Operators of sheet-handling robots lift flat, smooth steel and plastic sheets from stacks whose height and level vary. Several cups share one gripper frame, and all must touch before the lift starts. They need a vacuum suction cup that takes up the height difference, draws the top sheet off the next one, and runs back out by itself whichever way the gripper is turned. It must not dent thin sheet.

The sheets carry a light film of oil. Lips wear, so the part that touches the work must be changeable on the frame with the hose still connected. Vacuum comes from the machine through a soft tube.

The producer is a maker of vacuum fittings. It can keep one mould for this product; everything else must come from general machines and simple jigs. One fitter assembles it with hand tools.

| Item | Target or limit |
|---|---|
| Yearly volume | 2,000 |
| Lip diameter | 80 mm, as the frame's other cups |
| Payload | 4 kg, level work, at 60 kPa vacuum |
| Straight pull on the cup | 120 N |
| Sideways knock at the cup, fully out | 100 N |
| Height difference taken up | at least 65 mm |
| Force on the sheet, cup down, at full travel | 25 N at most |
| Slope of work followed | at least 8° |
| Sheet raised by the cup alone | at least 10 mm |
| Width, without hose | 95 mm at most |
| Length, fully out | 310 mm at most |
| Room behind the frame plate, at full travel | 120 mm at most |
| Mass | 350 g at most |
| Frame | 12 mm plate, 18.5 mm hole |
| Hose | soft tube, 6 mm bore |

---

**What the loads are**

Four kilograms weigh 39 N, or 59 N when the robot also lifts at 5 m/s². If the work is held fast, vacuum over the whole lip pulls harder than the payload or the 120 N asked for: 5,027 mm² × 0.06 MPa = 302 N. I design the pull path for 300 N. The 100 N knock is worst at the lip with the cup fully out, because the lever is then longest.

**1. Split the movement between rubber and a sliding rod**

Rubber alone could take up the height. One fold closes by perhaps 12 mm, so 65 mm needs six folds, a soft column that a side knock would fold over. I give the rubber one fold, for peeling and tilt, and put the long travel in a rod with a coil spring. The stroke is 75 mm.

**2. Bring the air in at the side, ahead of the spring**

A hollow rod would carry air to its rear end. A 4 mm bore would remove 12.6 of the 34 mm² in the rod's screwed neck. At 65 mm of travel the rod and its end stop already stand 95 mm behind the plate, which leaves 25 mm for a fitting and a hose bend. A barb in the side of the moving adapter avoids both, and no vacuum crosses the sliding joint. In return the hose needs a loop for the full stroke, and it limits how far the cup can swivel. The barb ends 35.4 mm from the axis, inside the cup's 41.5 mm radius.

**3. Let the throat of the cup carry the load**

The cup is nitrile rubber, for the oil. Its throat is 51 mm across, so that area alone holds about 120 N at 60 kPa, twice the 59 N of a brisk lift. The lip thins to 0.8 mm at its edge to follow the sheet; the bellows walls are 1.8 mm. The fold is the widest point at 83 mm. Eight ribs inside stand 0.8 mm beyond the screw heads to keep thin sheet off them; sheet that bows into the throat is to be tested.

**4. Make the cup a part that unscrews from the front**

An aluminium ring is bonded into the base. Four M4 screws, reached through the throat, pull it against an aluminium back plate, metal on metal. That squeezes a moulded rib by 15%, which seals around the air hole and all four screws. A worn cup comes off with one 2.5 mm key while hose and holder stay put.

**5. Size the rod by its seat, then make it lighter**

The rod is 12 mm hardened and chromed shaft with a blind 6.75 mm bore, 175 mm deep from its rear end. The knock gives 100 N × 229.5 mm / 153 mm³ = 150 MPa at the guide, under half of the roughly 350 MPa at which even the shaft's soft core yields. The joint to the aluminium adapter decides the size. An M8 x 1 stub tightened to 10 N m clamps about 6.2 kN:

- On a 12 mm rod the shoulder has 52 mm², so 120 MPa. The knock's 7.3 N m adds 66 MPa at the edge. The adapter yields at about 275 MPa.
- On a 10 mm rod the same stub leaves 19 mm², about 330 MPa, and the seat crushes. An M6 stub at equal neck stress clamps about 3 kN, and the joint opens at about 5 N m.

A solid 10 mm rod would have saved about 53 g. I keep 12 mm and take the weight out elsewhere, because with a solid rod and steel mounting nuts the product would weigh about 400 g, 50 g too much. The bore carries on from the stop screw's tapping hole and ends where the spanner flats begin, well clear of the seat. It saves 43 g. Aluminium nuts save another 15 g: 400 - 43 - 15 = 342 g.

**6. Choose a long, soft spring**

The spring is 1.2 mm stainless wire, 17 mm outside, with 39 working turns and a rate of 0.118 N/mm. It is 215 mm free and 153 mm fitted:

- Rod out: 62 mm × 0.118 = 7.3 N.
- Rod in: 137 mm × 0.118 = 16.2 N.

Half the turns would double the rate. With 3.0 N of moving weight, even 65 mm of travel from the same preload would then press 26 N on the sheet. The preload must also return the rod. With the axis level, the overhung weight loads the guide's lands with about 27 N in all; at a friction of 0.1 that costs 3 N. Pointing up, the weight costs 3.0 N. Both are below 7.3 N, and so is the worst tilt between them, √(3² + 3²) = 4.2 N.

**7. Slide in a plain guide that fits the hole**

A ball bush for a 12 mm shaft is 19 to 22 mm outside and will not pass an 18.5 mm hole. A brass guide threaded M18 x 1 does. It has a bearing land at each end, bored 12.03 mm, with room for grease between. Two thin aluminium nuts clamp it to the 12 mm plate; at 25 N m they pull about 7 kN, which shears their threads at some 50 MPa, a third of the 160 MPa or so at which the metal yields in shear. There is no key, so the cup can turn with the work.

**8. End the travel on solid parts, not on the spring**

Outward, a washer under the stop screw lands a 4 mm polyurethane cushion on the guide's rear face. It bears on 76 mm², so 300 N gives 4 MPa. Inward, a 14 mm aluminium sleeve around the rod lands on the guide's pilot, 29 mm before the coils close. The ring of contact is 27 mm². Together with the rod, the sleeve also keeps the spring straight, and it leads the rod in at assembly.

**Making 2,000 a year**

- Cup: nitrile, moulded around its ring. This is the one mould. Two slides form the outside and the core forms the lip's sealing face, so no flash crosses that face.
- Insert ring: laser-cut aluminium sheet, tumbled and coated with bonding agent.
- Back plate: turned aluminium, then drilled and tapped, black anodised.
- Adapter: aluminium hexagon, turned from both ends, cross-drilled in a jig, nickel-plated.
- Barb: brass hexagon, turned in one chucking, nickel-plated.
- Rod: ready-ground shaft, deep-drilled through its soft core in the lathe, with coolant fed through the drill; outside, only the ends and two spanner flats are cut.
- Sleeve: drawn aluminium tube, faced square and reamed.
- Guide: brass bar, thread and bearing turned in one chucking so that they run true.
- Spring: coiled stainless wire with closed ends.
- Bought: mounting nuts, turned to order in aluminium; screws, washer, cushion, O-ring, bonded seal.

**Putting it together**

1. Screw the barb with its O-ring into the adapter, 1.5 N m.
2. Bond the sleeve into the adapter's collar and stand the spring over it.
3. Hold the rod by its flats. Fit cushion, washer and stop screw with high-strength thread locker, 14 N m.
4. Run the nuts onto the guide, grease it and slide it onto the rod.
5. Lead the rod through the spring. Its shoulder is 19.5 mm inside the sleeve when the guide meets the free spring. One key in the stop screw then compresses the spring and screws the rod home, 10 N m.
6. Screw the cup to the back plate, 1.5 N m per screw, with removable thread locker.
7. Screw the plate over the bonded seal onto the adapter with a face pin spanner, 12 N m.
8. Test stroke, return and tightness on glass.

On the frame, take one nut off, pass the guide through the hole from the front and tighten to 15 N m, 25 at most. The stop screw's head and the cushion pass the hole with it.

**Check against the brief**

| Target | Verdict |
|---|---|
| 2,000 a year, one mould | met |
| Lip 80 mm | met |
| 4 kg at 60 kPa | met by calculation: about 120 N against 39 N, on smooth, tight, level work |
| 120 N pull | met by calculation in the holder, sized for 300 N; the cup's hold on the sheet to be tested, since the throat alone gives only 123 N |
| 100 N knock | met by calculation in rod and seat; the guide's 1.4 mm wall between thread and grease room to be worked out together with the nuts' clamp, and the grease bore made smaller if it yields; grip of the nuts in the frame to be tested |
| Height 65 mm | met, 75 mm |
| 25 N on the sheet | met by calculation, 16.2 + 3.0 = 19.2 N |
| No dents in thin sheet | not shown; to be tested on the thinnest sheet, with more or wider ribs if it marks |
| Return in any attitude | met by calculation without hose drag; with hose to be tested |
| Slope 8° | to be tested; 10° expected |
| Raises sheet 10 mm | to be tested; about 12 mm expected |
| Width 95 mm | met, 83 mm |
| Length 310 mm | met, 277.6 mm |
| Room behind plate 120 mm | met, 104.6 mm at full travel |
| Mass 350 g | met by calculation, about 342 g, of which the rod is about 128 g |
| Frame and hose | met: M18 guide in the 18.5 mm hole, nuts 12 mm apart, 6.8 mm barb ridges in the 6 mm tube |
| Cup change with hose on | met |

Weak spots: the guide is short for such a long rod, so steady side loads should be avoided. How fast its lands wear under the robot's sideways moves is still open; if too fast, the guide must be longer. If the rod flies out from full stroke it brings about 1.1 J, which may squeeze the cushion by some 40%; that is for occasional slips, not every cycle. Whether the cushion survives them has yet to be proved; if it splits or stays flat, it must be thicker than 4 mm. The robot should stop before the sleeve lands.

design.py (build123d, millimetres) builds the pieces and their assembly, and ends with product, the parts list, where each made piece names the folder of its shop programs. Its other words: bodies: what moves as one, the first standing still; joins: how the copies of a body hold; joints: a tree, each at 0 in the pose drawn; stops: copies that meet at the end of a range; springs: their two ends; order: each copy with the way it comes from, and how far; show: about six seconds of the product at work; stands: false if it is held, hung or bolted down; mounted: what a wall, door or bench holds; part_of: the larger machine; limbs: a latch, tab or flap that bends as part of its piece; carries: the load of its use; yearly: how many are made in a year; spec: the ratings, loads, sizes and flows of such a product; turn: leaves its place by turning; tools: tool points with their payload.

FILE: design.py
"""Spring-loaded bellows suction cup, 80 mm, with a side port and a long-stroke holder."""

import math

from build123d import *


EDGE = 0.3  # broken edges and small lead-ins
HEX_CHAMFER = 30  # degrees, on the corners of every hexagon

# Bellows cup: z runs from the lip's plane toward the holder
LIP_D = 80
LIP_EDGE = 0.8  # the thinnest edge that the mould fills
LIP_BEND_D, LIP_BEND_Z, LIP_BEND_R = 71, 1.9, 30  # the lip's back is slightly hollow
LIP_WALL = 1.1  # at that bend
LIP_LAND = 0.5  # flat that meets the work
WAIST_D, WAIST_Z, WAIST_R = 54, 5.5, 0.5  # where the cones of lip and fold meet, and the radius there
FOLD_D, FOLD_Z, FOLD_R = 83, 10.3, 1.8  # crest of the fold
NECK_D, NECK_Z, NECK_R = 59.5, 18, 1
BASE_D, BASE_Z = 63, 21  # where the base reaches its full size
CUP_H = 27.5
CUP_EDGE = 0.5
WALL = 1.8  # of the bellows
TILT = 10  # degrees each way that the lip follows sloping work
CREASE_R = 0.8  # inside the fold
THROAT_WALL = 1.5  # inside the waist's corner, and the radius there
FLOOR_Z = 17.5
RIBS, RIB_W, RIB_H, RIB_FROM, RIB_TO = 8, 2, 1.5, 17.5, 24  # keep thin work off the screw heads
HEAD_POCKET_D = 8.5  # bares the insert ring under each screw head
SEAL_RIB_W, SEAL_RIB_PROUD = 3, 1.2  # squeezed 15% by the back plate
RELIEF_D, RELIEF_DEEP = 52, 4.5  # keeps the base's walls even

# Insert ring, primed and bonded into the cup's base
RING_D, RING_BORE, RING_T, RING_Z = 52, 15.3, 1.5, 19
KEY_HOLES, KEY_HOLE_D, KEY_PCD = 8, 7, 41  # the rubber flows through these
SCREWS, SCREW_PCD, SCREW_D, SCREW_PITCH, SCREW_L, SCREW_HOLE = 4, 25, 4, 0.7, 8, 4.5

# Back plate: z runs from the face that bears on the insert ring
PLATE_D, PLATE_BACK_D, PLATE_T, PLATE_RIM = 60, 56, 3.5, 0.8
SPIGOT_D = 34
SPIGOT_H = CUP_H - RING_Z - RING_T
PLATE_H = SPIGOT_H + PLATE_T
HUB_D, HUB_H = 15, RING_Z + RING_T - FLOOR_Z  # pilot in the insert ring
SEAT_D, SEAT_DEEP = 18.5, 1  # centres the bonded seal
SCREW_TAP_DEEP, SCREW_DRILL_DEEP = 8.6, 9.7  # flat-bottomed; the tap goes three pitches past the screw's tip
PIN_HOLES, PIN_HOLE_D, PIN_PCD = 6, 5, 47  # for a face pin spanner, outside the cup's seal rib

# Bonded seal M12
SEAL_ID, SEAL_WEB, SEAL_OD, SEAL_T, SEAL_LIP = 12.7, 14.6, 18, 1.5, 0.22

# Adapter: z runs from the face that bears on the bonded seal
HEX_AF, HEX_L = 21, 26.5
COLLAR_D, COLLAR_L, COLLAR_EDGE = 18, 20, 0.5
STUD_D, STUD_PITCH, STUD_L = 12, 1.5, 14  # M12 x 1.5, ISO 261
STUD_RELIEF_D, STUD_RELIEF_W, STUD_RELIEF_R = 9.8, 3, 0.75
AIR_D, AIR_DEEP = 4, 18
PORT_Z = 14.5
PORT_D, PORT_PITCH, PORT_TAP_DEEP, PORT_DEEP = 6, 1, 11.5, 13.5  # M6, ISO 261
GLAND_D, GLAND_DEEP, GLAND_MOUTH_D = 6.3, 1.5, 6.8  # squeezes the barb's O-ring 20%
POCKET_D, POCKET_DEEP = 14.1, 5  # the stop sleeve is bonded in it, and the rod's shoulder seats on its floor
SOCKET_TAP_DEEP, SOCKET_DEEP = 15, 18  # below that floor, for the rod's stub
ADAPTER_L = HEX_L + COLLAR_L

# Hose barb for soft tube of 6 mm bore: z runs from the underside of its hexagon
BARB_AF, BARB_HEX_L, BARB_TURN = 8, 4.5, -14
BARB_SHANK_D, BARB_SHANK_L = 6.4, 9
RIDGES, RIDGE_D, RIDGE_ROOT_D, RIDGE_L, RIDGE_LAND = 3, 6.8, 5.6, 3.8, 0.4
BARB_L = BARB_HEX_L + BARB_SHANK_L + RIDGES * RIDGE_L
BARB_BORE, BARB_STUD_L, BARB_RELIEF_D, BARB_RELIEF_W = 3, 8.2, 4.7, GLAND_DEEP  # the O-ring sits in the relief
O_RING_BORE, O_RING_CORD = 4.5, 1

# Spring
SPRING_OD, SPRING_WIRE, SPRING_COILS, SPRING_FITTED = 17, 1.2, 39, 153
SPRING_FREE = 215  # 0.118 N/mm: 7.3 N with the rod out, 16.2 N with it in
STROKE = 75  # leaves 29 mm before the coils close

# Guide: z runs from the spring's seat
GUIDE_D, GUIDE_L = 18, 36
GUIDE_PITCH = 1  # M18 x 1 - 6g after plating, ISO 965, for a hole of 18.5 in the gripper's frame
PILOT_D, PILOT_L = 14.2, 1.5  # centres the spring; the stop sleeve lands square on its end
STOP_EDGE = 0.15  # on the two faces of that stop
GREASE_D, LAND_L = 14, 7  # room for grease between two bearing lands

# Mounting nuts
NUT_AF, NUT_CORNERS_D, NUT_T = 27, 30, 4
NUT_Z = 1  # the front nut stands clear of the thread's chamfer
FRAME_T = 12  # the gap between the nuts, which the gripper's frame fills
NUT_TURNS = (16, 21)

# Stop sleeve, of tube 14 x 1: it ends the inward stroke, pilots the rod and guides the spring
SLEEVE_D = 14
SLEEVE_BORE = 12.1  # reamed
SLEEVE_L = POCKET_DEEP + SPRING_FITTED - PILOT_L - STROKE

# End stop
CUSHION_BORE, CUSHION_D, CUSHION_T = 11.5, 16, 4  # stretched onto the rod; the cup's full pull of 300 N squeezes it by an eighth
WASHER_BORE, WASHER_D, WASHER_T = 8.4, 16, 1.6  # ISO 7089, backs the cushion
STOP_D, STOP_PITCH, STOP_L = 8, 1.25, 12  # M8, DIN 7984
STOP_HEAD_D, STOP_HEAD_H, STOP_KEY = 13, 5, 5

# Rod, bored from solid shaft that is sold hardened, ground to h6 and chromed: z runs from its seat in the adapter
ROD_D = 12
GUIDE_BORE = ROD_D + 0.03  # reamed 12 F7 for that shaft: a greased plain bearing
ROD_L = POCKET_DEEP + SPRING_FITTED + GUIDE_L + CUSHION_T
ROD_LEAD = 1  # leads it through the guide and into the sleeve
STUB_D, STUB_PITCH, STUB_L = 8, 1, 12  # M8 x 1, ISO 261
STUB_RELIEF_D, STUB_RELIEF_W, STUB_RELIEF_R = 6.6, 2, 0.5
FLATS_AF, FLATS_L, FLATS_Z, FLATS_R = 10, 8, 16, 4  # hold the rod while the stop screw is tightened; they lie inside the sleeve
STOP_TAP_DEEP, STOP_DRILL_DEEP = 16, 175  # drilled on as far as the flats, to lighten the rod

# Places along the product's axis, from the lip
AXIS_Z = FOLD_D / 2
PLATE_X = RING_Z + RING_T
SEAL_X = PLATE_X + PLATE_H - SEAT_DEEP
ADAPTER_X = SEAL_X + SEAL_T
SPRING_X = ADAPTER_X + ADAPTER_L
ROD_X = SPRING_X - POCKET_DEEP
GUIDE_X = SPRING_X + SPRING_FITTED
ROD_END_X = ROD_X + ROD_L


def lead(pitch):
    """Chamfer at a thread's start, to just below its root."""
    return round(0.65 * pitch, 1)


def hexagon(across_flats, length, ends=(True, True), over_corners=None):
    """A length of hexagon bar on z = 0, flats toward y, its corners chamfered at the ends named."""
    flat, out = across_flats / 2 - 0.1, over_corners / 2 if over_corners else across_flats * 0.6
    drop = (out - flat) * math.tan(math.radians(HEX_CHAMFER))
    with BuildPart() as bar:
        with BuildSketch():
            RegularPolygon(across_flats / 2, 6, major_radius=False)
        extrude(amount=length)
        with BuildSketch(Plane.XZ):
            Polygon((0, 0), (flat, 0), (out, drop * ends[0]), (out, length - drop * ends[1]), (flat, length), (0, length), align=None)
        revolve(axis=Axis.Z, mode=Mode.INTERSECT)
    return bar.part


def drill_point(d, angle=140):
    return d / 2 / math.tan(math.radians(angle / 2))


def threaded_end(d, pitch, length, relief_d, relief_w, relief_r):
    """Corners (r, z, fillet) of a stud that hangs from z = 0, from its tip on the axis to the root of its relief."""
    start, flank = lead(pitch), (d - relief_d) / 2
    return [(0, -length, 0), (d / 2 - start, -length, 0), (d / 2, start - length, 0), (d / 2, -relief_w, 0),
            (relief_d / 2, flank - relief_w, relief_r), (relief_d / 2, 0, relief_r)]


def tapped_hole(d, pitch, mouth, tap_deep, drill_deep):
    """Corners (r, z) of a blind tapped hole that goes down the axis from z = mouth."""
    core = (d - pitch) / 2
    return [(0, mouth), (0, mouth - drill_deep - drill_point(2 * core)), (core, mouth - drill_deep), (core, mouth - tap_deep), (d / 2, mouth - tap_deep), (d / 2, mouth)]


def fold_flank(point, side, radius):
    """Slope of the cone from a crease (r, z) that touches a circle of that radius in the fold's crest."""
    dr, dz = FOLD_D / 2 - FOLD_R - point[0], FOLD_Z - point[1]
    return math.tan(math.atan2(dz, dr) + side * math.asin(radius / math.hypot(dr, dz)))


def bellows_outlines():
    """Corners (r, z, fillet) of the cup's outside and of its inside, each from the lip to the base."""
    waist, neck = (WAIST_D / 2, WAIST_Z), (NECK_D / 2, NECK_Z)
    front, rear = fold_flank(waist, -1, FOLD_R), fold_flank(neck, 1, FOLD_R)

    def crest(a, b):
        r = (b[1] - a[1] + front * a[0] - rear * b[0]) / (front - rear)
        return r, a[1] + front * (r - a[0])

    inner_waist = (waist[0], waist[1] + WALL * math.hypot(1, front))
    inner_neck = (neck[0], neck[1] - WALL * math.hypot(1, rear))
    lip_bend, lip_root = (LIP_BEND_D / 2, LIP_BEND_Z - LIP_WALL), (waist[0], waist[1] - WALL)
    lip = (lip_root[1] - lip_bend[1]) / (lip_root[0] - lip_bend[0])
    throat, throat_r = waist[0] - THROAT_WALL, THROAT_WALL
    outside = [(LIP_D / 2, 0, 0), (LIP_D / 2, LIP_EDGE, 0), (LIP_BEND_D / 2, LIP_BEND_Z, LIP_BEND_R), (*waist, WAIST_R), (*crest(waist, neck), FOLD_R), (*neck, NECK_R),
               (BASE_D / 2, BASE_Z, NECK_R), (BASE_D / 2, CUP_H, CUP_EDGE)]
    inside = [(LIP_D / 2 - LIP_LAND, 0, 0), (*lip_bend, LIP_BEND_R), (throat, lip_root[1] + lip * (throat - waist[0]), throat_r), (throat, inner_waist[1] + front * (throat - waist[0]), throat_r),
              (*crest(inner_waist, inner_neck), CREASE_R), (neck[0] + (FLOOR_Z - inner_neck[1]) / rear, FLOOR_Z, WALL)]
    return outside, inside


def rounded_section(corners):
    """A half section in the XZ plane from corners (r, z) or (r, z, fillet)."""
    with BuildSketch(Plane.XZ) as section:
        Polygon(*[c[:2] for c in corners], align=None)
        for r, z, *radius in corners:
            if any(radius):
                fillet(section.vertices().sort_by_distance((r, z, 0))[0], *radius)
    return section.sketch


def cup_envelope():
    """The cup's outside as one solid, with the seal rib and relief in its back."""
    outside, _ = bellows_outlines()
    rib_in = SPIGOT_D / 2 + EDGE
    rib_out, floor = rib_in + SEAL_RIB_W, CUP_H - RELIEF_DEEP
    back = [(RELIEF_D / 2, CUP_H, CUP_EDGE), (RELIEF_D / 2 - EDGE, floor, 1), (rib_out + EDGE, floor, 1), (rib_out, CUP_H + SEAL_RIB_PROUD, 1),
            (rib_in, CUP_H + SEAL_RIB_PROUD, 1), (SPIGOT_D / 2 + 0.1, PLATE_X, 0), (0, PLATE_X, 0), (0, 0, 0)]
    with BuildPart() as envelope:
        revolve(rounded_section(outside + back), axis=Axis.Z)
    return envelope.part


def cup_room():
    """The room inside the cup, down to the insert ring at the hub and the screw heads."""
    _, inside = bellows_outlines()
    with BuildPart() as room:
        revolve(rounded_section(inside + [(0, FLOOR_Z, 0), (0, 0, 0)]), axis=Axis.Z)
        with BuildSketch(Plane.XY.offset(FLOOR_Z)):
            with PolarLocations((RIB_FROM + RIB_TO) / 2, RIBS, start_angle=180 / RIBS):
                SlotOverall(RIB_TO - RIB_FROM, RIB_W)
        extrude(amount=-RIB_H, mode=Mode.SUBTRACT)
        with BuildSketch(Plane.XY.offset(FLOOR_Z)):
            Circle(SCREW_PCD / 2 - HEAD_POCKET_D / 2 + 1)
            with PolarLocations(SCREW_PCD / 2, SCREWS):
                Circle(HEAD_POCKET_D / 2)
        extrude(amount=RING_Z - FLOOR_Z)
    return room.part


def ring_outline():
    with BuildSketch() as outline:
        Circle(RING_D / 2)
        with PolarLocations(KEY_PCD / 2, KEY_HOLES):
            Circle(KEY_HOLE_D / 2, mode=Mode.SUBTRACT)
    return outline.sketch


def make_bellows_cup():
    envelope, room, ring = cup_envelope(), cup_room(), ring_outline()
    with BuildPart() as cup:
        add(envelope)
        add(room, mode=Mode.SUBTRACT)
        with BuildSketch(Plane.XY.offset(RING_Z)):
            add(ring)
        extrude(amount=RING_T, mode=Mode.SUBTRACT)
    return cup.part


def make_insert_ring():
    outline = ring_outline()
    with BuildPart() as ring:
        extrude(outline, amount=RING_T)
        Hole(RING_BORE / 2)
        with PolarLocations(SCREW_PCD / 2, SCREWS):
            Hole(SCREW_HOLE / 2)
    return ring.part


def make_back_plate():
    bore, hub, spigot = STUD_D / 2, HUB_D / 2, SPIGOT_D / 2
    seat = PLATE_H - SEAT_DEEP
    with BuildPart() as plate:
        with BuildSketch(Plane.XZ):
            Polygon((bore, -HUB_H), (hub - EDGE, -HUB_H), (hub, EDGE - HUB_H), (hub, 0), (spigot - EDGE, 0), (spigot, EDGE), (spigot, SPIGOT_H),
                    (PLATE_D / 2, SPIGOT_H), (PLATE_D / 2, SPIGOT_H + PLATE_RIM), (PLATE_BACK_D / 2, PLATE_H),
                    (SEAT_D / 2, PLATE_H), (SEAT_D / 2, seat), (bore, seat), align=None)
        revolve(axis=Axis.Z)
        with PolarLocations(SCREW_PCD / 2, SCREWS):
            Cylinder(SCREW_D / 2, SCREW_TAP_DEEP, align=(Align.CENTER, Align.CENTER, Align.MIN), mode=Mode.SUBTRACT)
            Cylinder((SCREW_D - SCREW_PITCH) / 2, SCREW_DRILL_DEEP, align=(Align.CENTER, Align.CENTER, Align.MIN), mode=Mode.SUBTRACT)
        with PolarLocations(PIN_PCD / 2, PIN_HOLES):
            Hole(PIN_HOLE_D / 2)
    return plate.part


def make_adapter():
    body = hexagon(HEX_AF, HEX_L)
    collar, pocket, floor = COLLAR_D / 2, POCKET_D / 2, ADAPTER_L - POCKET_DEEP
    turned = rounded_section([*threaded_end(STUD_D, STUD_PITCH, STUD_L, STUD_RELIEF_D, STUD_RELIEF_W, STUD_RELIEF_R),
                              (collar, 0), (collar, ADAPTER_L - COLLAR_EDGE), (collar - COLLAR_EDGE, ADAPTER_L), (0, ADAPTER_L)])
    with BuildPart() as adapter:
        add(body)
        revolve(turned, axis=Axis.Z)  # stud and collar
        with BuildSketch(Plane.XZ):  # air bore, the sleeve's pocket, and the blind socket of the rod
            Polygon((0, -STUD_L), (AIR_D / 2, -STUD_L), (AIR_D / 2, AIR_DEEP), (0, AIR_DEEP + drill_point(AIR_D)), align=None)
            Polygon((0, ADAPTER_L), (0, floor), (pocket, floor), (pocket, ADAPTER_L - EDGE), (pocket + EDGE, ADAPTER_L), align=None)
            Polygon(*tapped_hole(STUB_D, STUB_PITCH, floor, SOCKET_TAP_DEEP, SOCKET_DEEP), align=None)
        revolve(axis=Axis.Z, mode=Mode.SUBTRACT)
        port = Plane(origin=(0, -HEX_AF / 2, PORT_Z), z_dir=(0, 1, 0))
        for diameter, depth in ((GLAND_D, GLAND_DEEP), (PORT_D, PORT_TAP_DEEP), (PORT_D - PORT_PITCH, PORT_DEEP)):
            with BuildSketch(port):
                Circle(diameter / 2)
            extrude(amount=depth, mode=Mode.SUBTRACT)
        with Locations(port):  # lead-in for the O-ring
            Cone(GLAND_MOUTH_D / 2, GLAND_MOUTH_D / 2 - 1, 1, align=(Align.CENTER, Align.CENTER, Align.MIN), mode=Mode.SUBTRACT)
    return adapter.part


def make_hose_barb():
    head = hexagon(BARB_AF, BARB_HEX_L, (False, True))
    stud, start, first = PORT_D / 2, lead(PORT_PITCH), BARB_HEX_L + BARB_SHANK_L
    ridges = [p for k in range(RIDGES) for z in [first + k * RIDGE_L] for p in ((RIDGE_D / 2, z), (RIDGE_D / 2, z + RIDGE_LAND), (RIDGE_ROOT_D / 2, z + RIDGE_L))]
    with BuildPart() as barb:
        add(head)
        with BuildSketch(Plane.XZ):
            Polygon((0, -BARB_STUD_L), (stud - start, -BARB_STUD_L), (stud, start - BARB_STUD_L), (stud, -BARB_RELIEF_W), (BARB_RELIEF_D / 2, -BARB_RELIEF_W),
                    (BARB_RELIEF_D / 2, 0), (BARB_SHANK_D / 2, 0), (BARB_SHANK_D / 2, first), *ridges, (0, BARB_L), align=None)
        revolve(axis=Axis.Z)
        Hole(BARB_BORE / 2)
    return barb.part


def make_rod():
    r = ROD_D / 2
    turned = rounded_section([*threaded_end(STUB_D, STUB_PITCH, STUB_L, STUB_RELIEF_D, STUB_RELIEF_W, STUB_RELIEF_R),
                              (r - EDGE, 0), (r, ROD_LEAD), (r, ROD_L - EDGE), (r - EDGE, ROD_L), (0, ROD_L)])
    with BuildPart() as rod:
        revolve(turned, axis=Axis.Z)
        with BuildSketch(Plane.XZ):  # the stop screw's hole
            Polygon(*tapped_hole(STOP_D, STOP_PITCH, ROD_L, STOP_TAP_DEEP, STOP_DRILL_DEEP), align=None)
        revolve(axis=Axis.Z, mode=Mode.SUBTRACT)
        with BuildSketch(Plane.YZ):  # spanner flats
            with Locations((0, FLATS_Z)), GridLocations(FLATS_AF + 2 * FLATS_R, 0, 2, 1):
                SlotCenterToCenter(FLATS_L, 2 * FLATS_R, rotation=90)
        extrude(amount=r, both=True, mode=Mode.SUBTRACT)
    return rod.part


def make_stop_sleeve():
    with BuildPart() as sleeve:
        add(plain_ring(SLEEVE_BORE, SLEEVE_D, SLEEVE_L))
        chamfer(sleeve.edges().filter_by(GeomType.CIRCLE), STOP_EDGE)
    return sleeve.part


def make_guide():
    bore, room, pilot, crest, start = GUIDE_BORE / 2, GREASE_D / 2, PILOT_D / 2, GUIDE_D / 2, lead(GUIDE_PITCH)
    front_land, rear_land = LAND_L, GUIDE_L - LAND_L
    with BuildPart() as guide:
        with BuildSketch(Plane.XZ):
            Polygon((bore, STOP_EDGE - PILOT_L), (bore + STOP_EDGE, -PILOT_L), (pilot - STOP_EDGE, -PILOT_L), (pilot, STOP_EDGE - PILOT_L), (pilot, 0), (crest - start, 0), (crest, start),
                    (crest, GUIDE_L - start), (crest - start, GUIDE_L), (bore + EDGE, GUIDE_L), (bore, GUIDE_L - EDGE),
                    (bore, rear_land + EDGE), (bore + EDGE, rear_land), (room, rear_land),
                    (room, front_land), (bore + EDGE, front_land), (bore, front_land - EDGE), align=None)
        revolve(axis=Axis.Z)
    return guide.part


def make_mounting_nut():
    blank = hexagon(NUT_AF, NUT_T, over_corners=NUT_CORNERS_D)
    with BuildPart() as nut:
        add(blank)
        Hole(GUIDE_D / 2)
    return nut.part


def plain_ring(bore, outside, length):
    with BuildPart() as ring:
        with BuildSketch():
            Circle(outside / 2)
            Circle(bore / 2, mode=Mode.SUBTRACT)
        extrude(amount=length)
    return ring.part


def make_spring():
    return plain_ring(SPRING_OD - 2 * SPRING_WIRE, SPRING_OD, SPRING_FITTED)


def make_barb_o_ring():
    with BuildPart() as ring:
        Torus((O_RING_BORE + O_RING_CORD) / 2, O_RING_CORD / 2)
    return ring.part


def make_stop_cushion():
    return plain_ring(CUSHION_BORE, CUSHION_D, CUSHION_T)


def make_stop_washer():
    return plain_ring(WASHER_BORE, WASHER_D, WASHER_T)


def make_bonded_seal_ring():
    return plain_ring(SEAL_WEB, SEAL_OD, SEAL_T)


def make_bonded_seal_lip():
    inner, web = SEAL_ID / 2, SEAL_WEB / 2
    width = web - inner
    with BuildPart() as lip:
        with BuildSketch(Plane.XZ):
            Polygon((inner, 0.3 * SEAL_T), (inner + width / 4, -SEAL_LIP), (inner + width / 2, -SEAL_LIP), (web, 0), (web, SEAL_T),
                    (inner + width / 2, SEAL_T + SEAL_LIP), (inner + width / 4, SEAL_T + SEAL_LIP), (inner, 0.7 * SEAL_T), align=None)
        revolve(axis=Axis.Z)
    return lip.part


def socket_screw(d, length, head_d, head_h, key, button=False):
    with BuildPart() as screw:
        with BuildSketch(Plane.XZ):
            with BuildLine():
                Polyline((0, head_h), (0, -length), (0.42 * d, -length), (d / 2, 0.08 * d - length), (d / 2, 0), (head_d / 2, 0))
                if button:
                    Line((head_d / 2, 0), (head_d / 2, 0.15 * head_h))
                    RadiusArc((head_d / 2, 0.15 * head_h), (0.65 * key, head_h), -head_d * 0.6)
                    Line((0.65 * key, head_h), (0, head_h))
                else:
                    Polyline((head_d / 2, 0), (head_d / 2, 0.9 * head_h), (head_d / 2 - 0.1 * head_h, head_h), (0, head_h))
            make_face()
        revolve(axis=Axis.Z)
        with BuildSketch(Plane.XY.offset(head_h)):
            RegularPolygon(key / 2, 6, major_radius=False)
        extrude(amount=-0.55 * head_h, mode=Mode.SUBTRACT)
    return screw.part


def make_cup_screw():
    return socket_screw(SCREW_D, SCREW_L, head_d=7.6, head_h=2.2, key=2.5, button=True)


def make_stop_screw():
    return socket_screw(STOP_D, STOP_L, head_d=STOP_HEAD_D, head_h=STOP_HEAD_H, key=STOP_KEY)


def station(x, turn=0):
    """On the product's axis at x, with the piece's z along it."""
    return Location((x, 0, AXIS_Z), (0, 90, turn))


if __name__ == "__main__":
    port = Location((ADAPTER_X + PORT_Z, -HEX_AF / 2, AXIS_Z), (90, 0, 0))
    cup_screw, nut = make_cup_screw(), make_mounting_nut()
    assembly = Compound(children=[
        station(GUIDE_X) * make_guide(),  # Guide-1
        station(GUIDE_X + NUT_Z, NUT_TURNS[0]) * nut,  # Mounting nut-1
        station(GUIDE_X + NUT_Z + NUT_T + FRAME_T, NUT_TURNS[1]) * nut,  # Mounting nut-2
        station(SPRING_X) * make_spring(),  # Spring-1
        station(ROD_X) * make_stop_sleeve(),  # Stop sleeve-1
        station(ROD_X) * make_rod(),  # Rod-1
        station(ROD_END_X - CUSHION_T) * make_stop_cushion(),  # Stop cushion-1
        station(ROD_END_X) * make_stop_washer(),  # Stop washer-1
        station(ROD_END_X + WASHER_T) * make_stop_screw(),  # Stop screw-1
        station(ADAPTER_X) * make_adapter(),  # Adapter-1
        port * Location((0, 0, -GLAND_DEEP / 2)) * make_barb_o_ring(),  # Barb O-ring-1
        port * Rotation(0, 0, BARB_TURN) * make_hose_barb(),  # Hose barb-1
        station(SEAL_X) * make_bonded_seal_ring(),  # Bonded seal ring-1
        station(SEAL_X) * make_bonded_seal_lip(),  # Bonded seal lip-1
        station(PLATE_X) * make_back_plate(),  # Back plate-1
        station(RING_Z) * make_insert_ring(),  # Insert ring-1
        station(0) * make_bellows_cup(),  # Bellows cup-1
        *[station(RING_Z) * spot * Rotation(180, 0, 0) * cup_screw for spot in PolarLocations(SCREW_PCD / 2, SCREWS)],  # Cup screw
    ])


def thread(male, d, pitch, start, end):
    return {"male": male, "d": d, "pitch": pitch, "from": start, "to": end}


def on_axis(x):
    return [x, 0, AXIS_Z]


BONDED_SEAL = "bonded seal M12, 12.7 x 18 x 1.5, nitrile, 400 bar"
CUP_SCREWS = [f"Cup screw-{k + 1}" for k in range(SCREWS)]
PAYLOAD_KG = 4  # at 60 kPa of vacuum the throat alone holds 120 N
FORWARD, BACK, SIDE = [-1, 0, 0], [1, 0, 0], [0, -1, 0]

product = {
    "name": "Spring-loaded bellows suction cup, 80 mm, side port",
    "yearly": 2000,
    "pieces": {
        "Bellows cup": {"folder": "bellows_cup", "material": "rubber NBR", "finish": "black rubber"},
        "Insert ring": {"folder": "insert_ring", "material": "aluminium 5052-H32", "finish": "aluminium"},
        "Back plate": {"folder": "back_plate", "material": "aluminium 6061-T6", "finish": "black anodised",
                       "threads": [thread(False, STUD_D, STUD_PITCH, [0, 0, -HUB_H], [0, 0, PLATE_H - SEAT_DEEP])]},
        "Adapter": {"folder": "adapter", "material": "aluminium 6061-T6", "finish": "nickel",
                    "threads": [thread(True, STUD_D, STUD_PITCH, [0, 0, -STUD_L], [0, 0, -STUD_RELIEF_W]),
                                thread(False, STUB_D, STUB_PITCH, [0, 0, ADAPTER_L - POCKET_DEEP], [0, 0, ADAPTER_L - POCKET_DEEP - SOCKET_TAP_DEEP]),
                                thread(False, PORT_D, PORT_PITCH, [0, -HEX_AF / 2, PORT_Z], [0, PORT_TAP_DEEP - HEX_AF / 2, PORT_Z])]},
        "Hose barb": {"folder": "hose_barb", "material": "brass C360", "finish": "nickel",
                      "threads": [thread(True, PORT_D, PORT_PITCH, [0, 0, -BARB_STUD_L], [0, 0, -BARB_RELIEF_W])]},
        "Rod": {"folder": "rod", "material": "hardened shaft steel", "finish": "chrome",
                "threads": [thread(True, STUB_D, STUB_PITCH, [0, 0, -STUB_L], [0, 0, -STUB_RELIEF_W]),
                            thread(False, STOP_D, STOP_PITCH, [0, 0, ROD_L], [0, 0, ROD_L - STOP_TAP_DEEP])]},
        "Stop sleeve": {"folder": "stop_sleeve", "material": "aluminium 6061-T6", "finish": "aluminium"},
        "Spring": {"folder": "spring", "material": "stainless steel 304", "finish": "stainless steel"},
        "Guide": {"folder": "guide", "material": "brass C360", "finish": "nickel",
                  "threads": [thread(True, GUIDE_D, GUIDE_PITCH, [0, 0, 0], [0, 0, GUIDE_L])]},
        "Mounting nut": {"bought": f"thin panel nut M{GUIDE_D}x{GUIDE_PITCH}, hexagon {NUT_AF}, {NUT_T} thick, aluminium, turned to order", "material": "aluminium 6061-T6", "finish": "aluminium", "grams": 3.9,
                         "threads": [thread(False, GUIDE_D, GUIDE_PITCH, [0, 0, 0], [0, 0, NUT_T])]},
        "Cup screw": {"bought": f"ISO7380 M{SCREW_D}x{SCREW_L}", "finish": "zinc steel"},
        "Stop screw": {"bought": f"low head socket cap screw DIN 7984 M{STOP_D}x{STOP_L}", "material": "steel", "finish": "blackened steel", "grams": 9.4,
                       "threads": [thread(True, STOP_D, STOP_PITCH, [0, 0, 0], [0, 0, -STOP_L])]},
        "Stop washer": {"bought": "ISO7089 M8", "finish": "zinc steel"},
        "Stop cushion": {"bought": f"polyurethane washer {CUSHION_BORE} x {CUSHION_D} x {CUSHION_T}, 90 Shore A", "material": "TPU", "finish": "light grey plastic", "grams": 0.47},
        "Barb O-ring": {"bought": f"ORING {O_RING_BORE}x{O_RING_CORD}", "material": "rubber NBR"},
        "Bonded seal ring": {"bought": BONDED_SEAL, "material": "zinc steel", "finish": "zinc steel", "grams": 1.02},
        "Bonded seal lip": {"bought": BONDED_SEAL, "material": "rubber", "finish": "black", "grams": 0.077},
    },
    "bodies": {
        "guide": ["Guide-1", "Mounting nut-1", "Mounting nut-2"],
        "plunger": ["Rod-1", "Stop sleeve-1", "Stop cushion-1", "Stop washer-1", "Stop screw-1", "Adapter-1", "Barb O-ring-1", "Hose barb-1", "Bonded seal ring-1",
                    "Bonded seal lip-1", "Back plate-1", "Insert ring-1", "Bellows cup-1", *CUP_SCREWS,
                    "Spring-1"],  # the spring is seated on both bodies and fixed to neither
    },
    # Tightening torques in N m: stop screw 14, rod 10, back plate 12, cup screws and barb 1.5, mounting nuts 15 (25 at most)
    "joins": [["Bellows cup-1", "Insert ring-1", "overmould"], ["Stop sleeve-1", "Adapter-1", "glue"],  # retaining compound
              # Thread locker: high strength on the stop screw, whose socket then drives the rod; removable on the rest
              ["Rod-1", "Adapter-1", "glue"], ["Stop screw-1", "Rod-1", "glue"], ["Back plate-1", "Adapter-1", "glue"],
              *[[screw, "Back plate-1", "glue"] for screw in CUP_SCREWS]],
    # No axis is driven: the robot works them by pressing the cup onto the work.
    "joints": [{"name": "rod", "type": "turn-slide", "on": "guide", "moves": "plunger", "at": on_axis(GUIDE_X), "axis": BACK,
                "range": {"slide": [0, STROKE], "turn": [-180, 180]}}],  # it swivels without end, as far as the hose lets it
    "stops": [{"joint": "rod.slide", "at": 0, "between": ["Stop cushion-1", "Guide-1"]},
              {"joint": "rod.slide", "at": STROKE, "between": ["Stop sleeve-1", "Guide-1"]}],
    "springs": [{"copy": "Spring-1", "from": ["plunger", on_axis(SPRING_X)], "to": ["guide", on_axis(GUIDE_X)]}],
    "limbs": [{"name": "lip tilt", "of": "Bellows cup-1", "box": [[-FOLD_D / 2, -FOLD_D / 2, -1], [FOLD_D / 2, FOLD_D / 2, WAIST_Z]],
               "at": on_axis(WAIST_Z), "axis": [0, 0, 1], "range": [-TILT, TILT]}],
    "tools": [{"on": "Bellows cup-1", "at": on_axis(0), "payload_kg": PAYLOAD_KG}],
    "order": [
        {"put": ["Adapter-1"]},
        {"group": "barb", "steps": [{"put": ["Hose barb-1"]},
                                    {"put": ["Barb O-ring-1"], "from": [0, 1, 0], "travel": 15}]},  # stretched over the thread
        {"put": ["@barb"], "from": SIDE, "travel": 15},
        {"put": ["Stop sleeve-1"], "from": BACK, "travel": 15},
        {"put": ["Spring-1"], "from": BACK, "travel": SLEEVE_L + 10},  # it stands on the sleeve at its free length
        {"group": "guide", "steps": [{"put": ["Guide-1"]},
                                     {"put": ["Mounting nut-1"], "from": FORWARD, "travel": 15},
                                     {"put": ["Mounting nut-2"], "from": BACK, "travel": 30}]},
        {"group": "rod", "steps": [{"put": ["Rod-1"]},  # held by its flats
                                   {"put": ["Stop cushion-1"], "from": BACK, "travel": 10},
                                   {"put": ["Stop washer-1"], "from": BACK, "travel": 10},
                                   {"put": ["Stop screw-1"], "from": BACK, "travel": 20},
                                   {"put": ["@guide"], "from": FORWARD, "travel": STUB_L + ROD_L + 10}]},  # greased
        # The rod is in the sleeve before the guide meets the spring; one key in the stop screw presses the spring together and screws the rod home
        {"put": ["@rod"], "from": BACK, "travel": STUB_L + POCKET_DEEP + SPRING_FITTED + 10},
        {"put": ["Bonded seal ring-1", "Bonded seal lip-1"], "from": FORWARD, "travel": 20},
        {"group": "cup", "steps": [{"put": ["Insert ring-1"]},
                                   {"put": ["Bellows cup-1"], "from": FORWARD, "travel": 30},  # it is moulded round the ring, not pushed onto it
                                   {"put": ["Back plate-1"], "from": BACK, "travel": 20},
                                   {"put": CUP_SCREWS, "from": FORWARD, "travel": 35}]},
        {"put": ["@cup"], "from": FORWARD, "travel": 25},
    ],
    "show": [
        {"move": {"lip tilt": 4}, "seconds": 0.6},  # the lip settles on sloping work
        {"move": {"rod.slide": STROKE}, "seconds": 1.4},  # the frame comes on, and the spring takes up the height
        {"move": {"rod.turn": 60, "lip tilt": 0}, "seconds": 0.9},  # the cup turns with the work
        {"move": {"rod.slide": 0}, "seconds": 1.4},  # the frame lifts, and the rod runs out to its stop
        {"move": {"rod.turn": 0, "lip tilt": -4}, "seconds": 1},
        {"move": {"lip tilt": 0}, "seconds": 0.6},
    ],
    "carries": [{"on": ["Bellows cup-1"], "newtons": 10 * PAYLOAD_KG, "way": FORWARD}],
    "stands": False,
    "mounted": ["Mounting nut-1", "Mounting nut-2"],  # they clamp the plate of the gripper's frame between them, and so lock the guide
    "part_of": "vacuum gripper frame of a handling robot",
    "spec": {
        "size": [ROD_END_X + WASHER_T + STOP_HEAD_H, FOLD_D, FOLD_D],
        "grams": 350,
        "mates": [["Guide-1", f"M{GUIDE_D}x{GUIDE_PITCH}"]],
        "loads": [{"on": "Back plate-1", "newtons": 120, "way": FORWARD},  # pull-off
                  {"on": "Back plate-1", "newtons": 100, "way": SIDE}],  # a knock, with the rod out
        "flows": [{"of": "air", "bar": -0.6, "in": on_axis(PLATE_X), "out": [ADAPTER_X + PORT_Z, -HEX_AF / 2 - BARB_L + 1, AXIS_Z], "bore": BARB_BORE}],
    },
}
